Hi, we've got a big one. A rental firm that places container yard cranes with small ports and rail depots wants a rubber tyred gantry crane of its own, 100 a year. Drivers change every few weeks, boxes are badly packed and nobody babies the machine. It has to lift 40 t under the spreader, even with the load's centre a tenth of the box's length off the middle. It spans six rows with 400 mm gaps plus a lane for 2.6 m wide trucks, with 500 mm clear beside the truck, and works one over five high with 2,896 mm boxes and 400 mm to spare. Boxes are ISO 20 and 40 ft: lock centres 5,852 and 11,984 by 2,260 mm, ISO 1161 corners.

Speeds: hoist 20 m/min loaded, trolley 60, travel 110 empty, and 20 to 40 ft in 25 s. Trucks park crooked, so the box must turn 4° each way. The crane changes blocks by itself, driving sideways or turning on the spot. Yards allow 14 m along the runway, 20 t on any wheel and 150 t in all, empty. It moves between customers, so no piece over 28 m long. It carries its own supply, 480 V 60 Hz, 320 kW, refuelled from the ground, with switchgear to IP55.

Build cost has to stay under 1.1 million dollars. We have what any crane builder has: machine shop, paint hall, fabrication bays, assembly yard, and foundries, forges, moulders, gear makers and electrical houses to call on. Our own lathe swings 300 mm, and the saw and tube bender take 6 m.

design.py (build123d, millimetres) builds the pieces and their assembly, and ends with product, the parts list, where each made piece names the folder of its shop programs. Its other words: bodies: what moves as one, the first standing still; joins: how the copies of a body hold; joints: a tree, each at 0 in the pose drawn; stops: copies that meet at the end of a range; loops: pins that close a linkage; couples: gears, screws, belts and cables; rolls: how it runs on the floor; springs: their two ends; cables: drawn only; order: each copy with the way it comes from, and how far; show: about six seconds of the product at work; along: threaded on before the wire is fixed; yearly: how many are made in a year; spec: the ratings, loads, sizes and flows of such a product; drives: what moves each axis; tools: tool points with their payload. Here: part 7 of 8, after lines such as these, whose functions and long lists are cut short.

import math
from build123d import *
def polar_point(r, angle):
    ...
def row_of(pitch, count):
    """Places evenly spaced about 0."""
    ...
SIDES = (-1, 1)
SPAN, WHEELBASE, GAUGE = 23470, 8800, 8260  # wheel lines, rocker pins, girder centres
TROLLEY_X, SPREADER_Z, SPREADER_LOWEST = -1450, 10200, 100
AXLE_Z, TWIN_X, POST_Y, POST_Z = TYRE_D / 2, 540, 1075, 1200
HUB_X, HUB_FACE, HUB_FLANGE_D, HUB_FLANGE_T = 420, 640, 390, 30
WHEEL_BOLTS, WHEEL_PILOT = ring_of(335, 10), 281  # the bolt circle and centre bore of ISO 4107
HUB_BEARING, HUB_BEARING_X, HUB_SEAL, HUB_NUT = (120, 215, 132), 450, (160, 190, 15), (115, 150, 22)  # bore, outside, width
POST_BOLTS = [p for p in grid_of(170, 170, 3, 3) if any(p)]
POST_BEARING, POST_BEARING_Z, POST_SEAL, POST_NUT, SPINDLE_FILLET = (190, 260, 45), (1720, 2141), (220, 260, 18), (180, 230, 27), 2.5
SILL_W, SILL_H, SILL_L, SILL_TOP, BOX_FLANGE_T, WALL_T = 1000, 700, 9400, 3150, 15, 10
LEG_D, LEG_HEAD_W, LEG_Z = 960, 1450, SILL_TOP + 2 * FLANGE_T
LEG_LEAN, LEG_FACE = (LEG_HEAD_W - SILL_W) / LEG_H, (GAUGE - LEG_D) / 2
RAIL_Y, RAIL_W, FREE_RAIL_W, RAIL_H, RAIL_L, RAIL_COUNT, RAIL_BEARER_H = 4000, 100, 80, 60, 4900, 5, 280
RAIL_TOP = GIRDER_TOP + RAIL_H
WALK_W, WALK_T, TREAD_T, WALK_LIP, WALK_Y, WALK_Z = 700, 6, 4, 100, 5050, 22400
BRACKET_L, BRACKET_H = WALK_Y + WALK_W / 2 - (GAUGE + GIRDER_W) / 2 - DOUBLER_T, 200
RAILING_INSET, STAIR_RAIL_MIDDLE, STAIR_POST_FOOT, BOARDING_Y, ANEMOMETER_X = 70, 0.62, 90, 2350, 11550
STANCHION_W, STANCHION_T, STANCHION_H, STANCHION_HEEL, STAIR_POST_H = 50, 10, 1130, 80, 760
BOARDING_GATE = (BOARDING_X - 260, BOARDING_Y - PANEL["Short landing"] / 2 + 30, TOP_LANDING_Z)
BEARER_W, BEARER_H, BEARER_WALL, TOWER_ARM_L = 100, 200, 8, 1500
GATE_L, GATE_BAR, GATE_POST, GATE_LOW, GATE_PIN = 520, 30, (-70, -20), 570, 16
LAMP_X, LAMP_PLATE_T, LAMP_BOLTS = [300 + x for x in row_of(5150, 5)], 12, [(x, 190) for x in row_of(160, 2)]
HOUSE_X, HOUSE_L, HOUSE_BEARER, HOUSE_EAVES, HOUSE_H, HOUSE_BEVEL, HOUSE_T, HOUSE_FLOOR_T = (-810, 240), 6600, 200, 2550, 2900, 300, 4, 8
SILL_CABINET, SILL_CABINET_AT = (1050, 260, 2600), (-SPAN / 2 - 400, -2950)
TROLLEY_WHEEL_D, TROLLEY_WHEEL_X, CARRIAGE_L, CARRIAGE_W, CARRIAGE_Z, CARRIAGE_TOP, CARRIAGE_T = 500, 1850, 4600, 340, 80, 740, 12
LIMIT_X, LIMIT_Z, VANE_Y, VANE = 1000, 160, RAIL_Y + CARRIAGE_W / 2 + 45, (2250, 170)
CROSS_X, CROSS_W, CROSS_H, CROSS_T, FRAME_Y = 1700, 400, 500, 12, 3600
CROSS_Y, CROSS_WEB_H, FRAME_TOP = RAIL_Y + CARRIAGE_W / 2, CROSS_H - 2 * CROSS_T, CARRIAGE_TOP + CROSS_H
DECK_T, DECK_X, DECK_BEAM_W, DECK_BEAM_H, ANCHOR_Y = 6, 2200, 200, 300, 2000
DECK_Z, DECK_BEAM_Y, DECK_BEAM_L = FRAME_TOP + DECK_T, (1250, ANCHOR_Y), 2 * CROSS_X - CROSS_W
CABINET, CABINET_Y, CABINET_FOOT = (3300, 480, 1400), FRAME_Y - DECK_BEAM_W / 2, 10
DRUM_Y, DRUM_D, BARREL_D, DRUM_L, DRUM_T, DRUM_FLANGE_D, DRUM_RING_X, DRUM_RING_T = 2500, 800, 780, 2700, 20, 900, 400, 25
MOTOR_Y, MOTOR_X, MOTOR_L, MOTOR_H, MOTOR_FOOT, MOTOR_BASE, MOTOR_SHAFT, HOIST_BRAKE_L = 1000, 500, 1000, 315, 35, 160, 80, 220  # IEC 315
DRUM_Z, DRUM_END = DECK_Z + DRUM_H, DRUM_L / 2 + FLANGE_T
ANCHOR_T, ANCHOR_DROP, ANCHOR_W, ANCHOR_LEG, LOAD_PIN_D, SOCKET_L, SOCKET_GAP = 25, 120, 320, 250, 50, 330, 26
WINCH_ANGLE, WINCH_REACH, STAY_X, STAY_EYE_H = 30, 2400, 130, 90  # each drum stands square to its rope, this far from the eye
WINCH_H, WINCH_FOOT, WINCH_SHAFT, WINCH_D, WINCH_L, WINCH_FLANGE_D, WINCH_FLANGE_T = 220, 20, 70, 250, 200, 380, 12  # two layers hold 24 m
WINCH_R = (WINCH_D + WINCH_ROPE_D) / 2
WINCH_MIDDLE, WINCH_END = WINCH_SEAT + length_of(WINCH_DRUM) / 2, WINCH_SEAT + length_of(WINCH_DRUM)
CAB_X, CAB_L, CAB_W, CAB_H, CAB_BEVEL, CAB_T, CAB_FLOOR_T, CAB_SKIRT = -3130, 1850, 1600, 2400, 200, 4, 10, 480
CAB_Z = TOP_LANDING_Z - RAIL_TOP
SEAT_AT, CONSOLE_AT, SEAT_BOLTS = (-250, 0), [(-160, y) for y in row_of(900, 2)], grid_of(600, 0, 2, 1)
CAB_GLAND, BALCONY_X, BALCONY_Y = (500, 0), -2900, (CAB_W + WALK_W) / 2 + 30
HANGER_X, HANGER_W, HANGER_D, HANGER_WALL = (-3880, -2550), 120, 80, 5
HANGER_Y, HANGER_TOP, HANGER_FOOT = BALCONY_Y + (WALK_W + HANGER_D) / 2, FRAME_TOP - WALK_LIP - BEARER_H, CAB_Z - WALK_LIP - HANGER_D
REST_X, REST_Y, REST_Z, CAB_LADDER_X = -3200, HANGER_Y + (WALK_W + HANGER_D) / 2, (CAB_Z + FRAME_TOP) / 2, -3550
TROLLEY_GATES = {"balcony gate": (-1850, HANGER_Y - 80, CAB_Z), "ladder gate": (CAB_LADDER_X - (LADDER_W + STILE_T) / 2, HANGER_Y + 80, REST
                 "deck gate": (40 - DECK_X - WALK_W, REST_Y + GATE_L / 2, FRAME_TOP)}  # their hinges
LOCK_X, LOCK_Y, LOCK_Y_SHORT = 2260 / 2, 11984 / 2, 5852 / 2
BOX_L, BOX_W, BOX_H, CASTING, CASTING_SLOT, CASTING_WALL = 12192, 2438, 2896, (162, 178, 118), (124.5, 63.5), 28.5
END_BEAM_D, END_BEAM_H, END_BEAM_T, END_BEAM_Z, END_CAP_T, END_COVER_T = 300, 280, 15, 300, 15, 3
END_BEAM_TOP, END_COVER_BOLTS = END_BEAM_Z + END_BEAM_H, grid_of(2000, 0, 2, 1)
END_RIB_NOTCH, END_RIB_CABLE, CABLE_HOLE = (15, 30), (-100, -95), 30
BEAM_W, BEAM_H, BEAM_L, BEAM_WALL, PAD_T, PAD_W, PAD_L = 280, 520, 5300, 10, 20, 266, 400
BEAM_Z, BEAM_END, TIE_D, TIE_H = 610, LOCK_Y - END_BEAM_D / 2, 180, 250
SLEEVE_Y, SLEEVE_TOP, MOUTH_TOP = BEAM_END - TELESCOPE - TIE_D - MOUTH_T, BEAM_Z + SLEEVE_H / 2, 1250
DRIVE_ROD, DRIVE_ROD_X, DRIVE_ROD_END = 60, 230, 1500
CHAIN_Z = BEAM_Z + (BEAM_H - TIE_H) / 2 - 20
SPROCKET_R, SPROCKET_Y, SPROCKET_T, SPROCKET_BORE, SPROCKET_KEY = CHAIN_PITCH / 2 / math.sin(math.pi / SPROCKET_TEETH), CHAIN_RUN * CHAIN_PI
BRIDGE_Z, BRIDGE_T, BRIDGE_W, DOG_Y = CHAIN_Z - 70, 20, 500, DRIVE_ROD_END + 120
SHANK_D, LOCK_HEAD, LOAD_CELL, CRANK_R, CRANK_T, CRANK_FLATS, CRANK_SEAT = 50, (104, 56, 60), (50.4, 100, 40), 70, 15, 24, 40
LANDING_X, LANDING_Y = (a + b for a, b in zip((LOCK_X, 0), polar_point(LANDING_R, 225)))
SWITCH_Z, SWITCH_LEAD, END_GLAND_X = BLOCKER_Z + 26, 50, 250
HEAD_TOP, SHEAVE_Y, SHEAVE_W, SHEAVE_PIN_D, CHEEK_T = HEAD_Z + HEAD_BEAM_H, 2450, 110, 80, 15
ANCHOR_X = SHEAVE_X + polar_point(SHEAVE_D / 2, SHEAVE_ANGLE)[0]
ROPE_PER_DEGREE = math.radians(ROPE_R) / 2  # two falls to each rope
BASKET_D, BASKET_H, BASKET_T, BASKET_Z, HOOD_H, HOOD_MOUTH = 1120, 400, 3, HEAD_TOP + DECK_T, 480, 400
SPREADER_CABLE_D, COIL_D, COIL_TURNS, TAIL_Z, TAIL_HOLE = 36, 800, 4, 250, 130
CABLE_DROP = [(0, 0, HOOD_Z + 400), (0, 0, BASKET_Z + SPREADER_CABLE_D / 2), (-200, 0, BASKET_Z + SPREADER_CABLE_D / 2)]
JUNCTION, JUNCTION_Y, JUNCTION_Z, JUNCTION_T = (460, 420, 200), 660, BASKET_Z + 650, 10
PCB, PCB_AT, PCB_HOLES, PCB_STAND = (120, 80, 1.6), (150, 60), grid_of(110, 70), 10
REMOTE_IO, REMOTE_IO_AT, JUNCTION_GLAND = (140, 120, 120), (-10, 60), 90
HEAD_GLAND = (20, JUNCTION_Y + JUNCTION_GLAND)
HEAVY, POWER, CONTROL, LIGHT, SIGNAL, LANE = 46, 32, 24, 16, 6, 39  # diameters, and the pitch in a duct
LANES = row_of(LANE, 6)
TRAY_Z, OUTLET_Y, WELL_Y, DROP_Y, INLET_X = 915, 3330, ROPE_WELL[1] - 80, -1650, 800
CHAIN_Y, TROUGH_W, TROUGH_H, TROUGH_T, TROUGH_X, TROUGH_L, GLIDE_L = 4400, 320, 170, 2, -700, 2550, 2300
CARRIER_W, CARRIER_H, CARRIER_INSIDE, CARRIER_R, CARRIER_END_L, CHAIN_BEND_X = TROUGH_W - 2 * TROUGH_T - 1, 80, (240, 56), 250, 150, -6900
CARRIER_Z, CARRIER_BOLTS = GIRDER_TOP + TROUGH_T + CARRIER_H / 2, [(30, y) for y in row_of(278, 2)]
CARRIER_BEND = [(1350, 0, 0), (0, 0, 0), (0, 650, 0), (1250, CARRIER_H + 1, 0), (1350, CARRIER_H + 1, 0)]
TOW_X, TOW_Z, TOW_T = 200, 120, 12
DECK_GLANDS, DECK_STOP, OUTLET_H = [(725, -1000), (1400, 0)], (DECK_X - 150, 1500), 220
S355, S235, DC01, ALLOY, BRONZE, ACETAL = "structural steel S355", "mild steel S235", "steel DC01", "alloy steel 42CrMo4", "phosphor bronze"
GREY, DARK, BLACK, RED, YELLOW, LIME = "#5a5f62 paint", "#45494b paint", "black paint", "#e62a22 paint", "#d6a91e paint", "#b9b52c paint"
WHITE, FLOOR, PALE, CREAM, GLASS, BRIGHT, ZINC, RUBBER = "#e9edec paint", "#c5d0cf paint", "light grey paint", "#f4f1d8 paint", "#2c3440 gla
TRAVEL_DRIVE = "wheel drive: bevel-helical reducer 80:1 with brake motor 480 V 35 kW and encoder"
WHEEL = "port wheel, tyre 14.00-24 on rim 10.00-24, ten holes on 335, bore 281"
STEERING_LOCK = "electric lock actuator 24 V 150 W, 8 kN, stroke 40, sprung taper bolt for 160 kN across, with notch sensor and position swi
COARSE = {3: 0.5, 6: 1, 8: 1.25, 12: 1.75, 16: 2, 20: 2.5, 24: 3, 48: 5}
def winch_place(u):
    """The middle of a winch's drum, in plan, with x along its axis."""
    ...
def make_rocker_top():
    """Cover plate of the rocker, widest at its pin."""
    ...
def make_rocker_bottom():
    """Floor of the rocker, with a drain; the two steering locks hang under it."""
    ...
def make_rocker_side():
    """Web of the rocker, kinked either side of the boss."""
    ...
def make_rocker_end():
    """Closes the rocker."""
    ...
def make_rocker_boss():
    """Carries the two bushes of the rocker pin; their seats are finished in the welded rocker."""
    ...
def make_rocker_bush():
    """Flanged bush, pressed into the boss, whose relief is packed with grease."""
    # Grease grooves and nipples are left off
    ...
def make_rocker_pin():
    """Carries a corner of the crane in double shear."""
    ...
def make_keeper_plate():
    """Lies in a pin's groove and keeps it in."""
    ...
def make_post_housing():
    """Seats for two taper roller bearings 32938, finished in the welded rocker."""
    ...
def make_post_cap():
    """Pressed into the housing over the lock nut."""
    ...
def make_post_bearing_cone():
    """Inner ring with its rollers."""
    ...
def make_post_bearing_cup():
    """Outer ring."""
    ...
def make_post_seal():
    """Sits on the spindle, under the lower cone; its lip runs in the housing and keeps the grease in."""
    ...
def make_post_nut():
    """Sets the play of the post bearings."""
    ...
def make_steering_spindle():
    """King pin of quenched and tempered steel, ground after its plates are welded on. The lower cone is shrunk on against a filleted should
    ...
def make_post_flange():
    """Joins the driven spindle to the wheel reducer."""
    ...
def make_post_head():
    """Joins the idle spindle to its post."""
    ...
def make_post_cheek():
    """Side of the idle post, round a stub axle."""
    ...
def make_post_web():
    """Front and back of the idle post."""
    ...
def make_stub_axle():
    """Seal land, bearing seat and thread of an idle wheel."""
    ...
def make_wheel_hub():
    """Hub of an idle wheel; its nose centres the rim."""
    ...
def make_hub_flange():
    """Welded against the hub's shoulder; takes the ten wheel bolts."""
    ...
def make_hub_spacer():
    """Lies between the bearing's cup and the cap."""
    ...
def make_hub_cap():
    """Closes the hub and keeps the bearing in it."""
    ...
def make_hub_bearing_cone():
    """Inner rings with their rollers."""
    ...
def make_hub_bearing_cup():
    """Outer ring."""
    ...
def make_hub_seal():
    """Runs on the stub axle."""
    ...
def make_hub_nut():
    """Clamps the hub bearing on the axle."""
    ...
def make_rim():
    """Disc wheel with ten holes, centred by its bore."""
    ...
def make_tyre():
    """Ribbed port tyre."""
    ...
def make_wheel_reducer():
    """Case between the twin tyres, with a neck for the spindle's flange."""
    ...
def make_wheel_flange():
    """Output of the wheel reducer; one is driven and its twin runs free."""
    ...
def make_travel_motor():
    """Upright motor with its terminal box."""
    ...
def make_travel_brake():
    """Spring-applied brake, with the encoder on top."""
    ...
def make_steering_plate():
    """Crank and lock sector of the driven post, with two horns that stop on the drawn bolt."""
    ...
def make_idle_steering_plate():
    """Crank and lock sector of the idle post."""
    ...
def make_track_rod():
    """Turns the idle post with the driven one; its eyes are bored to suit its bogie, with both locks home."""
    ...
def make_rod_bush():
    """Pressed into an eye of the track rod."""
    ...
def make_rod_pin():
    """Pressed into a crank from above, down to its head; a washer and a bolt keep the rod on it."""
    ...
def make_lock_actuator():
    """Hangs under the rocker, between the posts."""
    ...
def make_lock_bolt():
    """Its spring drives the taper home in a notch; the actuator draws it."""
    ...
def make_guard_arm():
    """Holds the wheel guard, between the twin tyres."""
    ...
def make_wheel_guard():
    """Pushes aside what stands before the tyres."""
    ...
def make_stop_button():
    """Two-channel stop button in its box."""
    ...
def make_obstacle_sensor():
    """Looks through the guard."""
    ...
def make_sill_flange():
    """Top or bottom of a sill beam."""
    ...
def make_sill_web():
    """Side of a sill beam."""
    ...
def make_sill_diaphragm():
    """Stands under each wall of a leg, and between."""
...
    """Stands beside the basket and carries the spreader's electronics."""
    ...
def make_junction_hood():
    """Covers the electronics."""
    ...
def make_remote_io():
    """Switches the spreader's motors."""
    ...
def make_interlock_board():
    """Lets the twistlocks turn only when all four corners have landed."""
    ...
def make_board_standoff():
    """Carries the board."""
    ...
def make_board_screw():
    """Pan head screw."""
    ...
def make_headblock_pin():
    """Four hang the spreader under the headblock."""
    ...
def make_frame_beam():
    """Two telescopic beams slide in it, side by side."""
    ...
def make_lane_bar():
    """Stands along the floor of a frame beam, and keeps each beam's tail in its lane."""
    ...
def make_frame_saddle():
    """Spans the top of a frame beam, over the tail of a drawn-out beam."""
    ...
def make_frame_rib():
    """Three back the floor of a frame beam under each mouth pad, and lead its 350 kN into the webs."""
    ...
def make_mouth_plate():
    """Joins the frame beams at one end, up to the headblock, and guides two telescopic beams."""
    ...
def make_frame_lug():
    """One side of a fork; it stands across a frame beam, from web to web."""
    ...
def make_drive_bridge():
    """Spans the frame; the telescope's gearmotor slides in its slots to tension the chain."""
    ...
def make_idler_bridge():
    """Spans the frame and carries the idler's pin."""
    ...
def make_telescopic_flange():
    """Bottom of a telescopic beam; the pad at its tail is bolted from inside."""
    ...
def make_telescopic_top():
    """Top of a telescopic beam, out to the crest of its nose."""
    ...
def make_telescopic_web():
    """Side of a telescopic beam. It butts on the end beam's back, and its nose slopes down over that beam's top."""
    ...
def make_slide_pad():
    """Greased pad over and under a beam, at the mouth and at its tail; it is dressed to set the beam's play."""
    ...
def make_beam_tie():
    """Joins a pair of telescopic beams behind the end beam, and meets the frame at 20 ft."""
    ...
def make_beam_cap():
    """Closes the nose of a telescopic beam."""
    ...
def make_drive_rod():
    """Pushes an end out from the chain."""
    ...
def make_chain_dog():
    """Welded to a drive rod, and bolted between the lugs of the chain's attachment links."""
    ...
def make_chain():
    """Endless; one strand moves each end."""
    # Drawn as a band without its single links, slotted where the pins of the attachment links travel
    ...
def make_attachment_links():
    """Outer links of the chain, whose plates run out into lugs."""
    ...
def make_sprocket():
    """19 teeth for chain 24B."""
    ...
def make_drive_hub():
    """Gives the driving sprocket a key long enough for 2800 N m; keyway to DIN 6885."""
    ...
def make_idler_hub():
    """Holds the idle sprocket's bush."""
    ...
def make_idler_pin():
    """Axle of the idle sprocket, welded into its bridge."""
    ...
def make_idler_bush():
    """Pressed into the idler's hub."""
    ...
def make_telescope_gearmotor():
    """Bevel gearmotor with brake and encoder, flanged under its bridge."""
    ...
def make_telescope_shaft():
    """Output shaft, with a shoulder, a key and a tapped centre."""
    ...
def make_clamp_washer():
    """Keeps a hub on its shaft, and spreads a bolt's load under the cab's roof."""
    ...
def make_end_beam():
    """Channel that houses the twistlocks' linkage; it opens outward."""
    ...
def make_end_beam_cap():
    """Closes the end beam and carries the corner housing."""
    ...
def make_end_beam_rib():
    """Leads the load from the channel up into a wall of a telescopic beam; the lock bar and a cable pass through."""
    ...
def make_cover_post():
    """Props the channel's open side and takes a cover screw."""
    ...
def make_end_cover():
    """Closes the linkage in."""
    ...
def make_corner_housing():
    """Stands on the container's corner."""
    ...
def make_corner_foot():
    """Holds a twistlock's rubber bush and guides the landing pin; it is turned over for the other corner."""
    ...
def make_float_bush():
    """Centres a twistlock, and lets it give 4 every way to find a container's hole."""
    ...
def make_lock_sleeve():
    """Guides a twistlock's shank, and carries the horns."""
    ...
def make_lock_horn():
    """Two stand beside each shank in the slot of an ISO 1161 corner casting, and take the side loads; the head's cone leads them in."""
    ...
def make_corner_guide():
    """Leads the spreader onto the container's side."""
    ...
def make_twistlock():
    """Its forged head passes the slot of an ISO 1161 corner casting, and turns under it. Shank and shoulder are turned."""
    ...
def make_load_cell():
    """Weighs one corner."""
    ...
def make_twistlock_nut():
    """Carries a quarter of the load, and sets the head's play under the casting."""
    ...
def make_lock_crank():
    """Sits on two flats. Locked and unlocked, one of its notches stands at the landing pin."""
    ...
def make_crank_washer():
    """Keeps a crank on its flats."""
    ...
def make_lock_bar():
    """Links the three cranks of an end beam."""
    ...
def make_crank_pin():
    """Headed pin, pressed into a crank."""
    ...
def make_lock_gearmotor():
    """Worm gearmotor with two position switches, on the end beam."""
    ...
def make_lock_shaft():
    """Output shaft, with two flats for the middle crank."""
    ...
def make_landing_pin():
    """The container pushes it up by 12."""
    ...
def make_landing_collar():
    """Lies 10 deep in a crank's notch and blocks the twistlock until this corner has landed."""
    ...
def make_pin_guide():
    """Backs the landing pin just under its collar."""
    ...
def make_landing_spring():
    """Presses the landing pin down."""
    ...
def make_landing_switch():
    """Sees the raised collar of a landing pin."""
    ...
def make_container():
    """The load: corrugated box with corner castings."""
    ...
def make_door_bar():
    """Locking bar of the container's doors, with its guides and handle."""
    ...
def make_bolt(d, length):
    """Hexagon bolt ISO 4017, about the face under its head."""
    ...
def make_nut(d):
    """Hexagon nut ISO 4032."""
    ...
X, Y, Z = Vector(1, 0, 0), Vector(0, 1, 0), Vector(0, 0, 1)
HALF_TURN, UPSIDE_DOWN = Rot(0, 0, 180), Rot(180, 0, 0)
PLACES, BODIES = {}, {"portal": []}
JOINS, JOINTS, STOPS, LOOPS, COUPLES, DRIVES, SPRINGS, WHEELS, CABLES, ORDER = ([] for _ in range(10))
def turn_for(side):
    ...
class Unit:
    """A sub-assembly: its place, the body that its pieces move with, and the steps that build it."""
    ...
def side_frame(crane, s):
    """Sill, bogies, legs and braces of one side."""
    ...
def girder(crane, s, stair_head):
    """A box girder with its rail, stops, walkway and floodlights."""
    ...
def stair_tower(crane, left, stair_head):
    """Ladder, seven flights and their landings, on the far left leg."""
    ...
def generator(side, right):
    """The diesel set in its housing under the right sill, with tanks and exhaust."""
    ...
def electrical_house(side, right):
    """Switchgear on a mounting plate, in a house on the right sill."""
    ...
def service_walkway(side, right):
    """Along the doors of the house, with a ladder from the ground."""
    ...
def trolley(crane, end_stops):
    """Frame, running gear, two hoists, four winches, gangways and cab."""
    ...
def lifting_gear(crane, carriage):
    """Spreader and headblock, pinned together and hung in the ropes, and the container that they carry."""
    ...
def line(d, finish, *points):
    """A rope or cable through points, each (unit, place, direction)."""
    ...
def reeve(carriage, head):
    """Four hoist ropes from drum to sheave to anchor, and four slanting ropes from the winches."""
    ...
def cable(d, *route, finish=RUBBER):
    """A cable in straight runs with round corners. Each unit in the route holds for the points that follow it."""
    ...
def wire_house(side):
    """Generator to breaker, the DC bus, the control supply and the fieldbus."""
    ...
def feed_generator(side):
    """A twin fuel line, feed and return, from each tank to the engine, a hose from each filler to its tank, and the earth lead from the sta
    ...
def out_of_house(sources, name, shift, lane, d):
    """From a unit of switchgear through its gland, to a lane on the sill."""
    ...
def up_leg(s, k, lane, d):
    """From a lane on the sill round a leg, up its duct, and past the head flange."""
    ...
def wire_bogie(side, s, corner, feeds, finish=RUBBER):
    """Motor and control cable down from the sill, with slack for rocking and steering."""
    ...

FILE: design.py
def wire_portal(crane, carriage):
    """From the house to the bogies, the lights, the left sill and the trolley."""
    right, left, lanes = crane.view(Pos(SPAN / 2)), crane.view(HALF_TURN * Pos(SPAN / 2)), [HOUSE_X[1] + 25 + 34 * k for k in range(8)]
    sources = wire_house(right)
    for s, end in zip(SIDES, ("near", "far")):
        wire_bogie(right, s, f"{end} right", [out_of_house(sources, f"{end} travel", 0, lanes[7], POWER), out_of_house(sources, "control", s * 14, lanes[6] + 8, LIGHT)])
    bend, path = crane.view(Pos(CHAIN_BEND_X, 0, CARRIER_Z), "chain bend"), Wire(FilletPolyline(*CARRIER_BEND, radius=CARRIER_R).edges())
    turn, fixed, towed = [path @ (n / 36) for n in range(37)], CARRIER_Z + TOW_T, TOW_Z - CARRIER_H / 2
    feeds = (("trolley", POWER, 0), ("far hoist", HEAVY, 0), ("control", CONTROL, 40), ("near hoist", HEAVY, 0), ("auxiliaries", POWER, 25), ("winches", POWER, 0))
    for k, (name, d, shift) in enumerate(feeds):
        rise, y, inlet = up_leg(1, k, lanes[k], d), CHAIN_Y - LANES[k], INLET_X + 2 * LANES[k]
        cable(d, right, *out_of_house(sources, name, shift, lanes[k], d), *rise, (*rise[-1][:2], fixed + 150), (rise[-1][0], y, fixed + 150), (rise[-1][0] - 600, y, CARRIER_Z),
              crane, (TOW_X + 200, y, CARRIER_Z), (TOW_X, y, fixed), (-2 * CARRIER_END_L, y, fixed), bend, *[(p.X, y, p.Y) for p in turn],
              carriage, (TOW_X - 2 * CARRIER_END_L, y, towed), (inlet, y, towed), (inlet, y, DECK_Z + 250), (inlet, CABINET_Y + CABINET[1] / 2, DECK_Z + 250))
    for y in [CHAIN_Y + v for _, v in CARRIER_BOLTS]:
        band = (CARRIER_W - CARRIER_INSIDE[0]) / 2
        line(band, "black plastic", (bend, (turn[0].X, y, 0), X), (crane, (-CARRIER_END_L, y, fixed), X))
        line(band, "black plastic", (bend, (turn[-1].X, y, turn[-1].Y), X), (carriage, (TOW_X - CARRIER_END_L, y, towed), X))
    wall, middle = -SILL_CABINET_AT[0] - SPAN / 2 + SILL_CABINET[1] / 2, -SILL_CABINET_AT[1]
    for k, (name, d, shift) in enumerate((("control", CONTROL, -40), ("left travel", POWER, 0)), 2):
        rise, fall, z = up_leg(-1, k, lanes[k], d), up_leg(1, k, lanes[k], d)[:1:-1], WALK_Z - BRACKET_H - 200 + k * LANE
        cable(d, right, *out_of_house(sources, name, shift, lanes[k], d), *rise, (*rise[-1][:2], z),
              left, (*fall[0][:2], z), *fall, (wall + 130, middle + 300, fall[-1][2]), (wall, middle + 300, fall[-1][2]))
    for s, end, y in ((1, "near", middle - 450), (-1, "far", middle - 400)):
        feeds = [[(wall, y, z + 250), (wall + 120, y, z + 250), *([(wall + 120, y - 400, z + 250), (wall + 120, y - 650, z)] if s > 0 else [(wall + 120, y - 130, z + 150), (wall - 60, y - 330, z)])]
                 for z in (SILL_TOP + 100 + 80 * s, SILL_TOP + 140 + 80 * s)]
        wire_bogie(left, s, f"{end} left", feeds, "white plastic")
    (x, y, z), outside, inside, sill = BOARDING_GATE, 30 - (SPAN + SILL_W) / 2, SIGNAL - (SPAN - SILL_W) / 2, SILL_TOP + SIGNAL
    x += GATE_POST[0] + 25
    cable(SIGNAL, crane, (outside, SILL_CABINET[0] / 2 - middle, sill + 100), (outside, SILL_CABINET[0] - middle, sill), (outside, LEG_FACE - 200, sill), (inside, LEG_FACE - 200, sill),
          (inside, LEG_FACE + 50, sill + 400), (inside, LEG_FACE + 50, z - 50), (inside, BOARDING_Y, z - 50), (x, BOARDING_Y, z - 50), (x, y - 45, z - 50), (x, y - 45, z + 100), (x, y - 25, z + 100))
    reach = WALK_Y + WALK_W / 2 + LAMP_PLATE_T
    for s in SIDES:
        inlet = lambda x, way: [(x + way * 300, s * (reach + 70), WALK_Z - 20), (x + way * 400, s * (reach + 70), WALK_Z - 20), (x + way * 600, s * reach, WALK_Z - 20)]
        for a, b in zip(LAMP_X, LAMP_X[1:]):
            cable(LIGHT, crane, *inlet(a, 1), *inlet(b, -1)[::-1])
        rise = [(x, y + s * 26 * (z > LEG_Z + 200), z) for x, y, z in up_leg(s, 2, lanes[6] - 9, LIGHT)]
        cable(LIGHT, right, *out_of_house(sources, "auxiliaries", s * 12 - 25, lanes[6] - 9, LIGHT), *rise, (*rise[-1][:2], WALK_Z - 500),
              crane, (LAMP_X[-1] + 900, s * reach, WALK_Z - 130), *inlet(LAMP_X[-1], 1)[::-1])
    rise = up_leg(-1, 1, lanes[1], SIGNAL)
    cable(SIGNAL, right, *out_of_house(sources, "control", -60, lanes[1], SIGNAL), *rise, (*rise[-1][:2], WALK_Z - 600),
          crane, (ANEMOMETER_X, -reach - 30, WALK_Z - 130), (ANEMOMETER_X, -reach - 30, WALK_Z + 30))

def wire_trolley(top):
    """From the cabinet, under the deck, to motors, load pins, limit switches, cab and spreader cable."""
    def under_deck(lane, y, z=TRAY_Z):
        return [(lane, CABINET_Y - CABINET[1] / 2, DECK_Z + 90), (lane, WELL_Y, DECK_Z + 90), (lane, WELL_Y, z), (lane, y, z)]

    (hoist_x, hoist_y), (winch_x, _) = DECK_GLANDS
    box, level, eye = (400 - TROLLEY_WHEEL_X, TROLLEY_WHEEL_D / 2 + 185), DECK_Z + PAD_T + WINCH_H, FRAME_TOP - DECK_BEAM_H - ANCHOR_DROP
    for s in SIDES:
        half = top.view(turn_for(s))
        cable(HEAVY, top, *under_deck(s * 440, s * hoist_y), half, (hoist_x, hoist_y, TRAY_Z), (hoist_x, hoist_y, DRUM_Z + 350), (hoist_x, MOTOR_Y - DRUM_Y + 170, DRUM_Z + 350))
        for u in SIDES:
            cable(LIGHT, top, *under_deck(s * (390 + 10 * u), s * u * 15), half, (winch_x, u * 15, TRAY_Z + 80), (winch_x, u * 15, level), (winch_x + 500, u * 15, level),
                  half.view(winch_place(u)), (WINCH_MIDDLE + 480, -u * 500, level), (WINCH_MIDDLE + 480, -u * 135, level))
            cable(SIGNAL, top, *under_deck(s * u * (360 + 5 * u), -s * ANCHOR_Y), half, (u * (ANCHOR_X - 250), -ANCHOR_Y, eye), (u * (ANCHOR_X - 70), -ANCHOR_Y, eye))
        riser, cam, y = CROSS_W / 2 + 60 - CROSS_X, -CROSS_X - 150, -ANCHOR_Y - 175
        cable(SIGNAL, top, *under_deck(-s * 340, s * y), half, (riser, y, TRAY_Z), (riser, y, DECK_Z + 10), (cam, y, DECK_Z + 10), (cam, y, DRUM_Z), (cam, 75 - DRUM_Y, DRUM_Z))
        flank, over = -RAIL_Y - CARRIAGE_W / 2 - 40, CARRIAGE_TOP + 10
        cable(SIGNAL, top, *under_deck(s * 290, -WELL_Y), (s * 290, -WELL_Y, over + 75), (s * 150, 100 - RAIL_Y, over + 75), (s * 150, -RAIL_Y, over),
              (s * LIMIT_X, -RAIL_Y, over), (s * LIMIT_X, flank, over), (s * LIMIT_X, flank, LIMIT_Z + 35))
        x, y, roof, rear = CAB_X + CAB_GLAND[0], s * 10, CAB_Z + CAB_H - 100, CAB_X - CAB_L / 2 + 40
        cable(LIGHT, top, *under_deck(-310 - y, y), (-310 - y, y, CARRIAGE_TOP - 30), (x, y, CARRIAGE_TOP - 30), (x, y, roof), (rear, s * (CAB_W / 2 - 160), roof),
              (rear, s * (CAB_W / 2 - 40), CAB_Z + 40), (rear + 200, CONSOLE_AT[s > 0][1], CAB_Z + 40), (CAB_X + CONSOLE_AT[0][0] - 240, CONSOLE_AT[s > 0][1], CAB_Z + 40))
    cable(CONTROL, top, *under_deck(-1200, OUTLET_Y, box[1]), (box[0], OUTLET_Y, box[1]))
    cable(CONTROL, top, *under_deck(-260, -WELL_Y), (-260, -WELL_Y, box[1]), (-260, -OUTLET_Y, box[1]), (box[0], -OUTLET_Y, box[1]))
    cable(SIGNAL, top, (CABINET[0] / 2, OUTLET_Y, DECK_Z + 60), (DECK_STOP[0], OUTLET_Y, DECK_Z + 60), (DECK_STOP[0], DECK_STOP[1] + 40, DECK_Z + 30))
    x, y, low, arm = HANGER_X[1] + HANGER_W / 2 + SIGNAL, HANGER_Y + BEARER_W / 2 + SIGNAL, CARRIAGE_TOP - SIGNAL, HANGER_TOP + BEARER_H / 2
    (balcony, rest, deck), post = map(Vector, TROLLEY_GATES.values()), -sum(GATE_POST) / 2
    ends = ([(x, y, arm), (x, y, HANGER_TOP - 30), (x, HANGER_Y, low), (x, HANGER_Y, CAB_Z + 200), (x, y, CAB_Z + 30), (x, y, CAB_Z - 60),
             (balcony.X + post, y, CAB_Z - 60), (balcony.X + post, y, CAB_Z + 60), (balcony.X + post, balcony.Y + 25, CAB_Z + 60)],
            [(rest.X - post, y, arm), (rest.X - post, y, REST_Z + STANCHION_H + 100), (rest.X - post, rest.Y, REST_Z + STANCHION_H)],
            [(deck.X - 50, y, arm), (deck.X - 50, y, FRAME_TOP - 110), (deck.X, y + 20, FRAME_TOP - 110), (deck.X, deck.Y + post, FRAME_TOP - 110), (deck.X - 50, deck.Y + post, FRAME_TOP - 110),
             (deck.X - 50, deck.Y + post, FRAME_TOP + 60), (deck.X - 25, deck.Y + post, FRAME_TOP + 60)])
    for end in ends:
        cable(SIGNAL, top, *under_deck(-230, y), (CROSS_W - CROSS_X, y, low), (-CROSS_X - CROSS_W / 2 - 20, y, low), (-CROSS_X - CROSS_W / 2 - 20, y, arm), *end)
    cable(SPREADER_CABLE_D, top, *under_deck(260, 900), (0, 500, FRAME_TOP - 80), (0, 120, FRAME_TOP - 80))


def wire_spreader(top, gear):
    """Down into the basket, on to the junction box, and through the headblock's floor to the telescope's motor and both arms."""
    (gland, y), tail, level = HEAD_GLAND, BASKET_Z + TAIL_Z, BRIDGE_Z - BRIDGE_T / 2 - 135
    leave = lambda x, z: [(x, y, JUNCTION_Z + REMOTE_IO_AT[1] - REMOTE_IO[1] / 2), (x, y, z)]
    coil = [(*polar_point(COIL_D / 2, 135 - 45 * k), BASKET_Z + 30 + 5 * k) for k in range(8 * COIL_TURNS + 1)]
    plumb = gear.view(body="plumb line")
    cable(SPREADER_CABLE_D, top, (0, 0, FRAME_TOP - OUTLET_H), plumb, CABLE_DROP[0])
    cable(SPREADER_CABLE_D, plumb, CABLE_DROP[-1], gear, (50 - COIL_D / 2, 0, CABLE_DROP[-1][2]), *coil, (-35, COIL_D / 2, tail), *leave(-35, tail)[::-1])
    cable(LIGHT, gear, *leave(gland, level), (gland, SPROCKET_Y - 560, level))
    for v in row_of(25, 3):
        cable(SIGNAL, gear, *[(x, JUNCTION_Y + PCB_STAND + 5, JUNCTION_Z + PCB_AT[1] + v) for x in (-REMOTE_IO_AT[0] - REMOTE_IO[0] / 2, PCB[0] / 2 - PCB_AT[0] - 4)])
    low, bight, rod = CHAIN_Z - 150, -DRIVE_ROD_X - 100, -DRIVE_ROD_X - (DRIVE_ROD + LIGHT) / 2 - 1
    hub, slit, behind, middle = LOCK_Y - 85, END_BEAM_TOP + 10, BEAM_END - SWITCH_LEAD, END_BEAM_Z + END_BEAM_H / 2
    for s, end in zip(SIDES, ("near", "far")):
        half, arm = gear.view(turn_for(s)), gear.view(turn_for(s), f"{end} arm")
        # An arm's cable rolls in a bight between the frame beams, and is strapped along the drive rod.
        cable(LIGHT, gear, *leave(gland - s * 20, low), half, (bight, s * y, low), (bight, -y - 200, low), (bight, -y - 200, CHAIN_Z), arm, (rod, DRIVE_ROD_END, CHAIN_Z),
              (rod, BEAM_END - 900, CHAIN_Z), (rod, BEAM_END - 600, SLEEVE_TOP - 30), (0, BEAM_END - 300, SLEEVE_TOP - 30),
              (0, LOCK_Y, SLEEVE_TOP - 30), (0, LOCK_Y, END_BEAM_TOP + 160))
        for u in SIDES:
            under_tie = lambda x: [(x, hub, slit + 40), (x, BEAM_END + 10, slit + 10), (x, behind + 20, slit - 10)]
            cable(SIGNAL, arm, *under_tie(u * 60), (u * 60, behind, SWITCH_Z), (u * LANDING_X, behind, SWITCH_Z), (u * LANDING_X, BEAM_END - 8, SWITCH_Z))
            x, inside = END_GLAND_X + u * 8, (LOCK_Y + END_RIB_CABLE[0], middle + END_RIB_CABLE[1])
            cable(SIGNAL, arm, *under_tie(35 + u * 8), (x, behind - 30, middle), (x, inside[0], middle), (x, *inside), (u * LOCK_X, *inside),
                  (u * LOCK_X, LOCK_Y - LOAD_CELL[1] / 2, inside[1]))


def build():
    crane = Unit(Pos(), "portal", ORDER)
    left, right = side_frame(crane, -1), side_frame(crane, 1)
    stair_head = []
    end_stops = {s: girder(crane, s, stair_head) for s in SIDES}
    power = crane.view(Pos(SPAN / 2))
    generator(power, right)
    electrical_house(power, right)
    service_walkway(power, right)
    stair_tower(crane, left, stair_head)
    carriage = trolley(crane, end_stops)
    gear = lifting_gear(crane, carriage)
    reeve(carriage, gear)
    feed_generator(power)
    wire_portal(crane, carriage)
    wire_trolley(carriage)
    wire_spreader(carriage, gear)


build()


def made(folder, material, finish):
    return {"folder": folder, "material": material, "finish": finish}


def bought(finish, name, kg, material="steel", **more):
    return {"bought": name, "finish": finish, "material": material, "grams": 1000 * kg, **more}


def tapped(d, places, start, end, pitch=None):
    """Tapped holes along z in a bought piece."""
    return [{"male": False, "d": d, "pitch": pitch or COARSE[d], "from": [x, y, start], "to": [x, y, end]} for x, y in places]


def copies(name, piece):
    return [place * piece for place in PLACES[name]]


CORNERS = [f"{end} {hand}" for end in ("near", "far") for hand in ("left", "right")]
ON_THE_GROUND, CLEAR_OF_LOAD = SPREADER_Z - BOX_H, 4000


def both(joint, value):
    return {f"{end} {joint}": value for end in ("near", "far")}


def all_corners(joint, value):
    return {f"{corner} {joint}": value for corner in CORNERS}


def landing_pins(value):
    return {**both("landing pin 1", value), **both("landing pin 2", value)}


def steering_locks(value):
    return {**all_corners("lock", value), **all_corners("idle lock", value)}


def hoisted(paid_out, skew=0):
    """The turns of both drums and of the four winches for a height and a skew of the spreader."""
    def rope(u, lower, angle):
        eye = Rot(0, 0, angle) * Pos(STAY_X, u * SHEAVE_Y, SPREADER_Z + HEAD_TOP + STAY_EYE_H - lower)
        return (winch_place(u).position + Z * (RAIL_TOP + DECK_Z + PAD_T + WINCH_H) - eye.position).length

    winches = {f"winch {k}": -u * (rope(u, paid_out, skew) - rope(u, 0, 0)) / math.radians(WINCH_R) for k, u in enumerate(2 * SIDES, 1)}
    return {**both("drum", paid_out / ROPE_PER_DEGREE), **winches, "skew": skew}


if __name__ == "__main__":
    assembly = Compound(children=[
        *copies("Rocker top", make_rocker_top()),  # Rocker top
        *copies("Rocker bottom", make_rocker_bottom()),  # Rocker bottom
        *copies("Rocker side", make_rocker_side()),  # Rocker side
        *copies("Rocker end", make_rocker_end()),  # Rocker end
        *copies("Rocker boss", make_rocker_boss()),  # Rocker boss
        *copies("Rocker bush", make_rocker_bush()),  # Rocker bush
        *copies("Rocker pin", make_rocker_pin()),  # Rocker pin
        *copies("Keeper plate", make_keeper_plate()),  # Keeper plate
        *copies("Post housing", make_post_housing()),  # Post housing
        *copies("Post cap", make_post_cap()),  # Post cap
        *copies("Post bearing cone", make_post_bearing_cone()),  # Post bearing cone
        *copies("Post bearing cup", make_post_bearing_cup()),  # Post bearing cup
        *copies("Post seal", make_post_seal()),  # Post seal
        *copies("Post nut", make_post_nut()),  # Post nut
        *copies("Steering spindle", make_steering_spindle()),  # Steering spindle
        *copies("Post flange", make_post_flange()),  # Post flange
        *copies("Post head", make_post_head()),  # Post head
        *copies("Post cheek", make_post_cheek()),  # Post cheek
        *copies("Post web", make_post_web()),  # Post web
        *copies("Stub axle", make_stub_axle()),  # Stub axle
        *copies("Wheel hub", make_wheel_hub()),  # Wheel hub
        *copies("Hub flange", make_hub_flange()),  # Hub flange
        *copies("Hub spacer", make_hub_spacer()),  # Hub spacer
        *copies("Hub cap", make_hub_cap()),  # Hub cap
        *copies("Hub bearing cone", make_hub_bearing_cone()),  # Hub bearing cone
        *copies("Hub bearing cup", make_hub_bearing_cup()),  # Hub bearing cup
        *copies("Hub seal", make_hub_seal()),  # Hub seal
        *copies("Hub nut", make_hub_nut()),  # Hub nut
        *copies("Rim", make_rim()),  # Rim
        *copies("Tyre", make_tyre()),  # Tyre
        *copies("Wheel reducer", make_wheel_reducer()),  # Wheel reducer
        *copies("Wheel flange", make_wheel_flange()),  # Wheel flange
        *copies("Travel motor", make_travel_motor()),  # Travel motor
        *copies("Travel brake", make_travel_brake()),  # Travel brake
        *copies("Steering plate", make_steering_plate()),  # Steering plate
        *copies("Idle steering plate", make_idle_steering_plate()),  # Idle steering plate
        *copies("Track rod", make_track_rod()),  # Track rod
        *copies("Rod bush", make_rod_bush()),  # Rod bush
        *copies("Rod pin", make_rod_pin()),  # Rod pin
        *copies("Lock actuator", make_lock_actuator()),  # Lock actuator
        *copies("Lock bolt", make_lock_bolt()),  # Lock bolt
        *copies("Guard arm", make_guard_arm()),  # Guard arm
        *copies("Wheel guard", make_wheel_guard()),  # Wheel guard
        *copies("Stop button", make_stop_button()),  # Stop button
        *copies("Obstacle sensor", make_obstacle_sensor()),  # Obstacle sensor
        *copies("Sill flange", make_sill_flange()),  # Sill flange
        *copies("Sill web", make_sill_web()),  # Sill web
        *copies("Sill diaphragm", make_sill_diaphragm()),  # Sill diaphragm
        *copies("Sill end", make_sill_end()),  # Sill end
        *copies("Rocker lug", make_rocker_lug()),  # Rocker lug
        *copies("Rocker stop", make_rocker_stop()),  # Rocker stop
        *copies("Foot flange", make_foot_flange()),  # Foot flange
        *copies("Head flange", make_head_flange()),  # Head flange
        *copies("Leg side", make_leg_side()),  # Leg side
        *copies("Leg inner wall", make_leg_inner_wall()),  # Leg inner wall
        *copies("Leg outer wall", make_leg_outer_wall()),  # Leg outer wall
        *copies("Lower leg diaphragm", make_lower_leg_diaphragm()),  # Lower leg diaphragm
        *copies("Upper leg diaphragm", make_upper_leg_diaphragm()),  # Upper leg diaphragm
        *copies("Lifting lug", make_lifting_lug()),  # Lifting lug
        *copies("Gusset", make_gusset()),  # Gusset
        *copies("Gusset backing", make_gusset_backing()),  # Gusset backing
        *copies("Brace tongue", make_brace_tongue()),  # Brace tongue
        *copies("Brace cap", make_brace_cap()),  # Brace cap
        *copies("Strut tube", make_strut_tube()),  # Strut tube
        *copies("Diagonal tube", make_diagonal_tube()),  # Diagonal tube
        *copies("Cable duct", make_cable_duct()),  # Cable duct
        *copies("Duct foot", make_duct_foot()),  # Duct foot
        *copies("Girder flange", make_girder_flange()),  # Girder flange
        *copies("Girder web", make_girder_web()),  # Girder web
        *copies("Web stiffener", make_web_stiffener()),  # Web stiffener
        *copies("Girder diaphragm", make_girder_diaphragm()),  # Girder diaphragm
        *copies("Girder end", make_girder_end()),  # Girder end
        *copies("Rail bearer", make_rail_bearer()),  # Rail bearer
        *copies("Guide rail", make_guide_rail()),  # Guide rail
        *copies("Free rail", make_free_rail()),  # Free rail
        *copies("End stop", make_end_stop()),  # End stop
        *copies("End stop rib", make_end_stop_rib()),  # End stop rib
        *copies("Limit vane", make_limit_vane()),  # Limit vane
        *copies("Chain trough", make_chain_trough()),  # Chain trough
        *copies("Glide bridge", make_glide_bridge()),  # Glide bridge
        *copies("Chain anchor", make_chain_anchor()),  # Chain anchor
        *copies("Tow plate", make_tow_plate()),  # Tow plate
        *copies("Energy chain bend", make_energy_chain_bend()),  # Energy chain bend
        *copies("Energy chain end", make_energy_chain_end()),  # Energy chain end
        *copies("Walkway", make_walkway()),  # Walkway
        *copies("Gangway", make_gangway()),  # Gangway
        *copies("Stack panel", make_stack_panel()),  # Stack panel
        *copies("Tower landing", make_tower_landing()),  # Tower landing
        *copies("Long landing", make_long_landing()),  # Long landing
        *copies("Short landing", make_short_landing()),  # Short landing
        *copies("Doubler", make_doubler()),  # Doubler
        *copies("Walkway bracket", make_walkway_bracket()),  # Walkway bracket
        *copies("Service bracket", make_service_bracket()),  # Service bracket
        *copies("Tower arm", make_tower_arm()),  # Tower arm
        *copies("Tower bearer", make_tower_bearer()),  # Tower bearer
        *copies("Short bearer", make_short_bearer()),  # Short bearer
        *copies("First stringer", make_first_stringer()),  # First stringer
        *copies("Flight stringer", make_flight_stringer()),  # Flight stringer
        *copies("Steps stringer", make_steps_stringer()),  # Steps stringer
        *copies("Tread", make_tread()),  # Tread
        *copies("Stanchion", make_stanchion()),  # Stanchion
        *copies("Stair post", make_stair_post()),  # Stair post
        *copies("Short rail loop", make_short_rail_loop()),  # Short rail loop
        *copies("End rail loop", make_end_rail_loop()),  # End rail loop
        *copies("Middle rail loop", make_middle_rail_loop()),  # Middle rail loop
        *copies("Long rail loop", make_long_rail_loop()),  # Long rail loop
        *copies("Stair rail bow", make_stair_rail_bow()),  # Stair rail bow
        *copies("Walkway rail bow", make_walkway_rail_bow()),  # Walkway rail bow
        *copies("Long rail bow", make_long_rail_bow()),  # Long rail bow
        *copies("Ladder stile", make_ladder_stile()),  # Ladder stile
        *copies("Cab ladder stile", make_cab_ladder_stile()),  # Cab ladder stile
        *copies("Ladder rung", make_ladder_rung()),  # Ladder rung
        *copies("Ladder stay", make_ladder_stay()),  # Ladder stay
        *copies("Cage hoop", make_cage_hoop()),  # Cage hoop
        *copies("Cage strap", make_cage_strap()),  # Cage strap
        *copies("Gate post", make_gate_post()),  # Gate post
        *copies("Gate leaf", make_gate_leaf()),  # Gate leaf
        *copies("Lamp plate", make_lamp_plate()),  # Lamp plate
        *copies("Floodlight", make_floodlight()),  # Floodlight
        *copies("Anemometer", make_anemometer()),  # Anemometer
        *copies("Tapped block", make_tapped_block()),  # Tapped block
        *copies("Generator floor", make_generator_floor()),  # Generator floor
        *copies("Generator roof", make_generator_roof()),  # Generator roof
        *copies("Generator lintel", make_generator_lintel()),  # Generator lintel
        *copies("Generator end", make_generator_end()),  # Generator end
        *copies("Generator intake", make_generator_intake()),  # Generator intake
        *copies("Generator side", make_generator_side()),  # Generator side
        *copies("Generator front", make_generator_front()),  # Generator front
        *copies("Generator door", make_generator_door()),  # Generator door
        *copies("Engine door frame", make_engine_door_frame()),  # Engine door frame
        *copies("Engine door", make_engine_door()),  # Engine door
        *copies("Genset skid", make_genset_skid()),  # Genset skid
        *copies("Diesel engine", make_diesel_engine()),  # Diesel engine
        *copies("Alternator", make_alternator()),  # Alternator
        *copies("Radiator", make_radiator()),  # Radiator
        *copies("Fuel tank", make_fuel_tank()),  # Fuel tank
        *copies("Fuel filler", make_fuel_filler()),  # Fuel filler
        *copies("Tank strap", make_tank_strap()),  # Tank strap
        *copies("Exhaust run", make_exhaust_run()),  # Exhaust run
        *copies("Exhaust elbow", make_exhaust_elbow()),  # Exhaust elbow
        *copies("Exhaust pipe", make_exhaust_pipe()),  # Exhaust pipe
        *copies("Exhaust stay", make_exhaust_stay()),  # Exhaust stay
        *copies("Exhaust collar", make_exhaust_collar()),  # Exhaust collar
        *copies("Silencer", make_silencer()),  # Silencer
        *copies("Exhaust lagging", make_exhaust_lagging()),  # Exhaust lagging
        *copies("Condensate trap", make_condensate_trap()),  # Condensate trap
        *copies("Rain cap", make_rain_cap()),  # Rain cap
        *copies("House bearer", make_house_bearer()),  # House bearer
        *copies("House floor", make_house_floor()),  # House floor
        *copies("House shell", make_house_shell()),  # House shell
        *copies("House skirt", make_house_skirt()),  # House skirt
        *copies("House gable", make_house_gable()),  # House gable
        *copies("Drip strip", make_drip_strip()),  # Drip strip
        *copies("Roof seam", make_roof_seam()),  # Roof seam
        *copies("Sill guard", make_sill_guard()),  # Sill guard
        *copies("House front", make_house_front()),  # House front
        *copies("House door", make_house_door()),  # House door
        *copies("House door frame", make_house_door_frame()),  # House door frame
        *copies("Air conditioner", make_air_conditioner()),  # Air conditioner
        *copies("Mounting plate", make_mounting_plate()),  # Mounting plate
        *copies("Main breaker", make_main_breaker()),  # Main breaker
        *copies("Rectifier", make_rectifier()),  # Rectifier
        *copies("Hoist inverter", make_hoist_inverter()),  # Hoist inverter
        *copies("Gantry inverter", make_gantry_inverter()),  # Gantry inverter
        *copies("Trolley inverter", make_trolley_inverter()),  # Trolley inverter
        *copies("Brake chopper", make_brake_chopper()),  # Brake chopper
        *copies("Bus feeder", make_bus_feeder()),  # Bus feeder
        *copies("Brake resistor", make_brake_resistor()),  # Brake resistor
        *copies("Transformer", make_transformer()),  # Transformer
        *copies("Power supply", make_power_supply()),  # Power supply
        *copies("Controller", make_controller()),  # Controller
        *copies("Safety relay", make_safety_relay()),  # Safety relay
        *copies("Sill cabinet", make_sill_cabinet()),  # Sill cabinet
        *copies("Carriage web", make_carriage_web()),  # Carriage web
        *copies("Carriage top", make_carriage_top()),  # Carriage top
        *copies("Carriage floor", make_carriage_floor()),  # Carriage floor
        *copies("Carriage end", make_carriage_end()),  # Carriage end
        *copies("Switch pad", make_switch_pad()),  # Switch pad
        *copies("Buffer", make_buffer()),  # Buffer
        *copies("Magnetic switch", make_magnetic_switch()),  # Magnetic switch
        *copies("Axle housing", make_axle_housing()),  # Axle housing
        *copies("Bearing retainer", make_bearing_retainer()),  # Bearing retainer
        *copies("Axle bearing inner", make_axle_bearing_inner()),  # Axle bearing inner
        *copies("Axle bearing outer", make_axle_bearing_outer()),  # Axle bearing outer
        *copies("Trolley wheel", make_trolley_wheel()),  # Trolley wheel
        *copies("Idle axle", make_idle_axle()),  # Idle axle
        *copies("Drive axle", make_drive_axle()),  # Drive axle
        *copies("Axle key", make_axle_key()),  # Axle key
        *copies("Trolley gearmotor", make_trolley_gearmotor()),  # Trolley gearmotor
        *copies("Hollow shaft", make_hollow_shaft()),  # Hollow shaft
        *copies("Cross beam web", make_cross_beam_web()),  # Cross beam web
        *copies("Cross beam floor", make_cross_beam_floor()),  # Cross beam floor
        *copies("Cross beam top", make_cross_beam_top()),  # Cross beam top
        *copies("Cross beam end", make_cross_beam_end()),  # Cross beam end
        *copies("Cross beam diaphragm", make_cross_beam_diaphragm()),  # Cross beam diaphragm
        *copies("Deck beam", make_deck_beam()),  # Deck beam
        *copies("End girder", make_end_girder()),  # End girder
        *copies("Knee plate", make_knee_plate()),  # Knee plate
        *copies("Deck", make_deck()),  # Deck
        *copies("Outrigger", make_outrigger()),  # Outrigger
        *copies("Cable outlet", make_cable_outlet()),  # Cable outlet
        *copies("Cabinet pad", make_cabinet_pad()),  # Cabinet pad
        *copies("Trolley cabinet", make_trolley_cabinet()),  # Trolley cabinet
        *copies("Drum shell", make_drum_shell()),  # Drum shell
        *copies("Grooved sleeve", make_grooved_sleeve()),  # Grooved sleeve

        *copies("Drum drive disc", make_drum_drive_disc()),  # Drum drive disc
        *copies("Drum end disc", make_drum_end_disc()),  # Drum end disc
        *copies("Drum inner disc", make_drum_inner_disc()),  # Drum inner disc
        *copies("Drum ring", make_drum_ring()),  # Drum ring
        *copies("Drum stub", make_drum_stub()),  # Drum stub
        *copies("Rope winding", make_rope_winding()),  # Rope winding
        *copies("Rope clamp", make_rope_clamp()),  # Rope clamp
        *copies("Barrel coupling", make_barrel_coupling()),  # Barrel coupling
        *copies("Pedestal", make_pedestal()),  # Pedestal
        *copies("Shim pack", make_shim_pack()),  # Shim pack
        *copies("Plummer block", make_plummer_block()),  # Plummer block
        *copies("Plummer bearing", make_plummer_bearing()),  # Plummer bearing
        *copies("Hoist reducer", make_hoist_reducer()),  # Hoist reducer
        *copies("Reducer output", make_reducer_output()),  # Reducer output
        *copies("Reducer third shaft", make_reducer_third_shaft()),  # Reducer third shaft
        *copies("Reducer second shaft", make_reducer_second_shaft()),  # Reducer second shaft
        *copies("Reducer input", make_reducer_input()),  # Reducer input
        *copies("Hoist coupling", make_hoist_coupling()),  # Hoist coupling
        *copies("Coupling guard", make_coupling_guard()),  # Coupling guard
        *copies("Hoist motor", make_hoist_motor()),  # Hoist motor
        *copies("Hoist rotor", make_hoist_rotor()),  # Hoist rotor
        *copies("Hoist brake", make_hoist_brake()),  # Hoist brake
        *copies("Motor base", make_motor_base()),  # Motor base
        *copies("Anchor lug", make_anchor_lug()),  # Anchor lug
        *copies("Wedge socket", make_wedge_socket()),  # Wedge socket
        *copies("Load pin", make_load_pin()),  # Load pin
        *copies("Winch base", make_winch_base()),  # Winch base
        *copies("Winch gearmotor", make_winch_gearmotor()),  # Winch gearmotor
        *copies("Winch shaft", make_winch_shaft()),  # Winch shaft
        *copies("Winch drum", make_winch_drum()),  # Winch drum
        *copies("Winch flange", make_winch_flange()),  # Winch flange
        *copies("Winch winding", make_winch_winding()),  # Winch winding
        *copies("Winch rope clamp", make_winch_rope_clamp()),  # Winch rope clamp
        *copies("Cab strut", make_cab_strut()),  # Cab strut
        *copies("Cab post", make_cab_post()),  # Cab post
        *copies("Cab beam", make_cab_beam()),  # Cab beam
        *copies("Roof tie", make_roof_tie()),  # Roof tie
        *copies("Hanger arm", make_hanger_arm()),  # Hanger arm
        *copies("Hanger", make_hanger()),  # Hanger
        *copies("Hanger tie", make_hanger_tie()),  # Hanger tie
        *copies("Landing bearer", make_landing_bearer()),  # Landing bearer
        *copies("Large grommet", make_large_grommet()),  # Large grommet
        *copies("Middle grommet", make_middle_grommet()),  # Middle grommet
        *copies("Small grommet", make_small_grommet()),  # Small grommet
        *copies("Cab mount", make_cab_mount()),  # Cab mount
        *copies("Cab roof", make_cab_roof()),  # Cab roof
        *copies("Cab end", make_cab_end()),  # Cab end
        *copies("Cab side", make_cab_side()),  # Cab side
        *copies("Cab door side", make_cab_door_side()),  # Cab door side
        *copies("Cab door frame", make_cab_door_frame()),  # Cab door frame
        *copies("Cab door", make_cab_door()),  # Cab door
        *copies("Cab floor", make_cab_floor()),  # Cab floor
        *copies("End window", make_end_window()),  # End window
        *copies("Side window", make_side_window()),  # Side window
        *copies("Quarter window", make_quarter_window()),  # Quarter window
        *copies("Floor window", make_floor_window()),  # Floor window
        *copies("Driver seat", make_driver_seat()),  # Driver seat
        *copies("Console", make_console()),  # Console
        *copies("Head beam", make_head_beam()),  # Head beam
        *copies("Head end beam", make_head_end_beam()),  # Head end beam
        *copies("Head cross member", make_head_cross_member()),  # Head cross member
        *copies("Head lug", make_head_lug()),  # Head lug
        *copies("Head gusset", make_head_gusset()),  # Head gusset
        *copies("Head end cap", make_head_end_cap()),  # Head end cap
        *copies("Head floor", make_head_floor()),  # Head floor
        *copies("Head rail", make_head_rail()),  # Head rail
        *copies("Large cheek", make_large_cheek()),  # Large cheek
        *copies("Rope guard", make_rope_guard()),  # Rope guard
        *copies("Large sheave", make_large_sheave()),  # Large sheave
        *copies("Sheave bearing", make_sheave_bearing()),  # Sheave bearing
        *copies("Sheave pin", make_sheave_pin()),  # Sheave pin
        *copies("Stay eye", make_stay_eye()),  # Stay eye
        *copies("Basket ring", make_basket_ring()),  # Basket ring
        *copies("Basket hood", make_basket_hood()),  # Basket hood
        *copies("Spreader cable", make_spreader_cable()),  # Spreader cable
        *copies("Junction panel", make_junction_panel()),  # Junction panel
        *copies("Junction hood", make_junction_hood()),  # Junction hood
        *copies("Remote IO", make_remote_io()),  # Remote IO
        *copies("Interlock board", make_interlock_board()),  # Interlock board
        *copies("Board standoff", make_board_standoff()),  # Board standoff
        *copies("Board screw", make_board_screw()),  # Board screw
        *copies("Headblock pin", make_headblock_pin()),  # Headblock pin
        *copies("Frame beam", make_frame_beam()),  # Frame beam
        *copies("Lane bar", make_lane_bar()),  # Lane bar
        *copies("Frame saddle", make_frame_saddle()),  # Frame saddle
        *copies("Frame rib", make_frame_rib()),  # Frame rib
        *copies("Mouth plate", make_mouth_plate()),  # Mouth plate
        *copies("Frame lug", make_frame_lug()),  # Frame lug
        *copies("Drive bridge", make_drive_bridge()),  # Drive bridge
        *copies("Idler bridge", make_idler_bridge()),  # Idler bridge
        *copies("Telescopic flange", make_telescopic_flange()),  # Telescopic flange
        *copies("Telescopic top", make_telescopic_top()),  # Telescopic top
        *copies("Telescopic web", make_telescopic_web()),  # Telescopic web
        *copies("Slide pad", make_slide_pad()),  # Slide pad
        *copies("Beam tie", make_beam_tie()),  # Beam tie
        *copies("Beam cap", make_beam_cap()),  # Beam cap
        *copies("Drive rod", make_drive_rod()),  # Drive rod
        *copies("Chain dog", make_chain_dog()),  # Chain dog
        *copies("Chain", make_chain()),  # Chain
        *copies("Attachment links", make_attachment_links()),  # Attachment links
        *copies("Sprocket", make_sprocket()),  # Sprocket
        *copies("Drive hub", make_drive_hub()),  # Drive hub
        *copies("Idler hub", make_idler_hub()),  # Idler hub
        *copies("Idler pin", make_idler_pin()),  # Idler pin
        *copies("Idler bush", make_idler_bush()),  # Idler bush
        *copies("Telescope gearmotor", make_telescope_gearmotor()),  # Telescope gearmotor
        *copies("Telescope shaft", make_telescope_shaft()),  # Telescope shaft
        *copies("Clamp washer", make_clamp_washer()),  # Clamp washer
        *copies("End beam", make_end_beam()),  # End beam
        *copies("End beam cap", make_end_beam_cap()),  # End beam cap
        *copies("End beam rib", make_end_beam_rib()),  # End beam rib
        *copies("Cover post", make_cover_post()),  # Cover post
        *copies("End cover", make_end_cover()),  # End cover
        *copies("Corner housing", make_corner_housing()),  # Corner housing
        *copies("Corner foot", make_corner_foot()),  # Corner foot
        *copies("Float bush", make_float_bush()),  # Float bush
        *copies("Lock sleeve", make_lock_sleeve()),  # Lock sleeve
        *copies("Lock horn", make_lock_horn()),  # Lock horn
        *copies("Corner guide", make_corner_guide()),  # Corner guide
        *copies("Twistlock", make_twistlock()),  # Twistlock
        *copies("Load cell", make_load_cell()),  # Load cell
        *copies("Twistlock nut", make_twistlock_nut()),  # Twistlock nut
        *copies("Lock crank", make_lock_crank()),  # Lock crank
        *copies("Crank washer", make_crank_washer()),  # Crank washer
        *copies("Lock bar", make_lock_bar()),  # Lock bar
        *copies("Crank pin", make_crank_pin()),  # Crank pin
        *copies("Lock gearmotor", make_lock_gearmotor()),  # Lock gearmotor
        *copies("Lock shaft", make_lock_shaft()),  # Lock shaft
        *copies("Landing pin", make_landing_pin()),  # Landing pin
        *copies("Landing collar", make_landing_collar()),  # Landing collar
        *copies("Pin guide", make_pin_guide()),  # Pin guide
        *copies("Landing spring", make_landing_spring()),  # Landing spring
        *copies("Landing switch", make_landing_switch()),  # Landing switch
        *copies("Container", make_container()),  # Container
        *copies("Door bar", make_door_bar()),  # Door bar
        *copies("Bolt M6x10", make_bolt(6, 10)),  # Bolt M6x10
        *copies("Bolt M6x12", make_bolt(6, 12)),  # Bolt M6x12
        *copies("Bolt M8x12", make_bolt(8, 12)),  # Bolt M8x12
        *copies("Bolt M8x16", make_bolt(8, 16)),  # Bolt M8x16
        *copies("Bolt M8x20", make_bolt(8, 20)),  # Bolt M8x20
        *copies("Bolt M8x25", make_bolt(8, 25)),  # Bolt M8x25
        *copies("Bolt M8x30", make_bolt(8, 30)),  # Bolt M8x30
        *copies("Bolt M12x20", make_bolt(12, 20)),  # Bolt M12x20
        *copies("Bolt M12x25", make_bolt(12, 25)),  # Bolt M12x25
        *copies("Bolt M12x30", make_bolt(12, 30)),  # Bolt M12x30
        *copies("Bolt M12x35", make_bolt(12, 35)),  # Bolt M12x35
        *copies("Bolt M12x55", make_bolt(12, 55)),  # Bolt M12x55
        *copies("Bolt M16x16", make_bolt(16, 16)),  # Bolt M16x16
        *copies("Bolt M16x25", make_bolt(16, 25)),  # Bolt M16x25
        *copies("Bolt M16x30", make_bolt(16, 30)),  # Bolt M16x30
        *copies("Bolt M16x40", make_bolt(16, 40)),  # Bolt M16x40
        *copies("Bolt M16x50", make_bolt(16, 50)),  # Bolt M16x50
        *copies("Bolt M16x55", make_bolt(16, 55)),  # Bolt M16x55
        *copies("Bolt M20x45", make_bolt(20, 45)),  # Bolt M20x45
        *copies("Bolt M20x80", make_bolt(20, 80)),  # Bolt M20x80
        *copies("Bolt M20x90", make_bolt(20, 90)),  # Bolt M20x90
        *copies("Bolt M24x45", make_bolt(24, 45)),  # Bolt M24x45
        *copies("Bolt M24x60", make_bolt(24, 60)),  # Bolt M24x60
        *copies("Bolt M24x70", make_bolt(24, 70)),  # Bolt M24x70
        *copies("Bolt M24x80", make_bolt(24, 80)),  # Bolt M24x80
        *copies("Bolt M24x100", make_bolt(24, 100)),  # Bolt M24x100
        *copies("Nut M12", make_nut(12)),  # Nut M12
        *copies("Nut M16", make_nut(16)),  # Nut M16
        *copies("Nut M20", make_nut(20)),  # Nut M20
        *copies("Nut M24", make_nut(24)),  # Nut M24
        *copies("Brace bolt", make_bolt(48, 90)),  # Brace bolt
        *copies("Nut M48", make_nut(48)),  # Nut M48
    ])

product = {
    "name": "Rubber tyred gantry crane",
    "yearly": 100,
    # Cut edges of the steelwork are ground round before blasting (ISO 8501-3), and walkways and treads get grit in their top coat against slipping
    "pieces": {
        "Rocker top": made("rocker_top", S355, RED),
        "Rocker bottom": made("rocker_bottom", S355, RED),
        "Rocker side": made("rocker_side", S355, RED),
        "Rocker end": made("rocker_end", S355, RED),
        "Rocker boss": made("rocker_boss", S355, RED),
        "Rocker bush": made("rocker_bush", BRONZE, "bronze"),
        "Rocker pin": made("rocker_pin", ALLOY, ZINC),
        "Keeper plate": made("keeper_plate", S355, GREY),
        "Post housing": made("post_housing", S355, RED),
        "Post cap": made("post_cap", S355, RED),
        "Post bearing cone": bought(BRIGHT, "taper roller bearing 32938, 190 x 260 x 45", 4.5),
        "Post bearing cup": bought(BRIGHT, "taper roller bearing 32938, 190 x 260 x 45", 2.2),
        "Post seal": bought(RUBBER, "rotary seal 220 x 260 x 18 with outer lip, nbr", 0.4, "rubber NBR"),
        "Post nut": bought(BRIGHT, "locking shaft nut KMK 36, M180 x 3", 3.1, threads=tapped(POST_NUT[0], [(0, 0)], 0, POST_NUT[2], 3)),
        "Steering spindle": made("steering_spindle", ALLOY, RED),
        "Post flange": made("post_flange", S355, RED),
        "Post head": made("post_head", S355, RED),
        "Post cheek": made("post_cheek", S355, RED),
        "Post web": made("post_web", S355, RED),
        "Stub axle": made("stub_axle", S355, RED),
        "Wheel hub": made("wheel_hub", S355, RED),
        "Hub flange": made("hub_flange", S355, RED),
        "Hub spacer": made("hub_spacer", S355, ZINC),
        "Hub cap": made("hub_cap", S355, RED),
        "Hub bearing cone": bought(BRIGHT, "double-row taper roller bearing 352224, 120 x 215 x 132", 12),
        "Hub bearing cup": bought(BRIGHT, "double-row taper roller bearing 352224, 120 x 215 x 132", 7),
        "Hub seal": bought(RUBBER, "rotary shaft seal 160 x 190 x 15, type A, nbr", 0.25, "rubber NBR"),
        "Hub nut": bought(BRIGHT, "locking shaft nut KMK 23, M115 x 2", 1.1, threads=tapped(HUB_NUT[0], [(0, 0)], 0, HUB_NUT[2], 2)),
        "Rim": bought(RED, WHEEL, 105),
        "Tyre": bought("#4c4e50 rubber", WHEEL, 135, "rubber NR"),
        "Wheel reducer": bought(DARK, TRAVEL_DRIVE, 620, threads=tapped(24, POST_BOLTS, POST_Z, POST_Z - 50)),
        "Wheel flange": bought(RED, TRAVEL_DRIVE, 135, threads=tapped(24, WHEEL_BOLTS, HUB_FACE, HUB_FACE - HUB_FLANGE_T)),
        "Travel motor": bought(DARK, TRAVEL_DRIVE, 260),
        "Travel brake": bought(DARK, TRAVEL_DRIVE, 40),
        "Steering plate": made("steering_plate", S355, RED),
        "Idle steering plate": made("idle_steering_plate", S355, RED),
        "Track rod": made("track_rod", S355, WHITE),
        "Rod bush": made("rod_bush", BRONZE, "bronze"),
        "Rod pin": made("rod_pin", ALLOY, ZINC),
        "Lock actuator": bought(DARK, STEERING_LOCK, 18),
        "Lock bolt": bought(BRIGHT, STEERING_LOCK, 2.4),
        "Guard arm": made("guard_arm", S355, RED),
        "Wheel guard": made("wheel_guard", S355, LIME),
        "Stop button": bought("yellow plastic", "emergency stop station 24 V, 40 mm head, 2 NC, IP66", 0.4, "PC"),
        "Obstacle sensor": bought(BLACK, "ultrasonic obstacle sensor 24 V, 6 m, IP67", 0.5, "PC"),
        "Sill flange": made("sill_flange", S355, GREY),
        "Sill web": made("sill_web", S355, GREY),
        "Sill diaphragm": made("sill_diaphragm", S355, GREY),
        "Sill end": made("sill_end", S355, GREY),
        "Rocker lug": made("rocker_lug", S355, GREY),
        "Rocker stop": made("rocker_stop", S355, GREY),
        "Foot flange": made("foot_flange", S355, GREY),
        "Head flange": made("head_flange", S355, GREY),
        "Leg side": made("leg_side", S355, GREY),
        "Leg inner wall": made("leg_inner_wall", S355, GREY),
        "Leg outer wall": made("leg_outer_wall", S355, GREY),
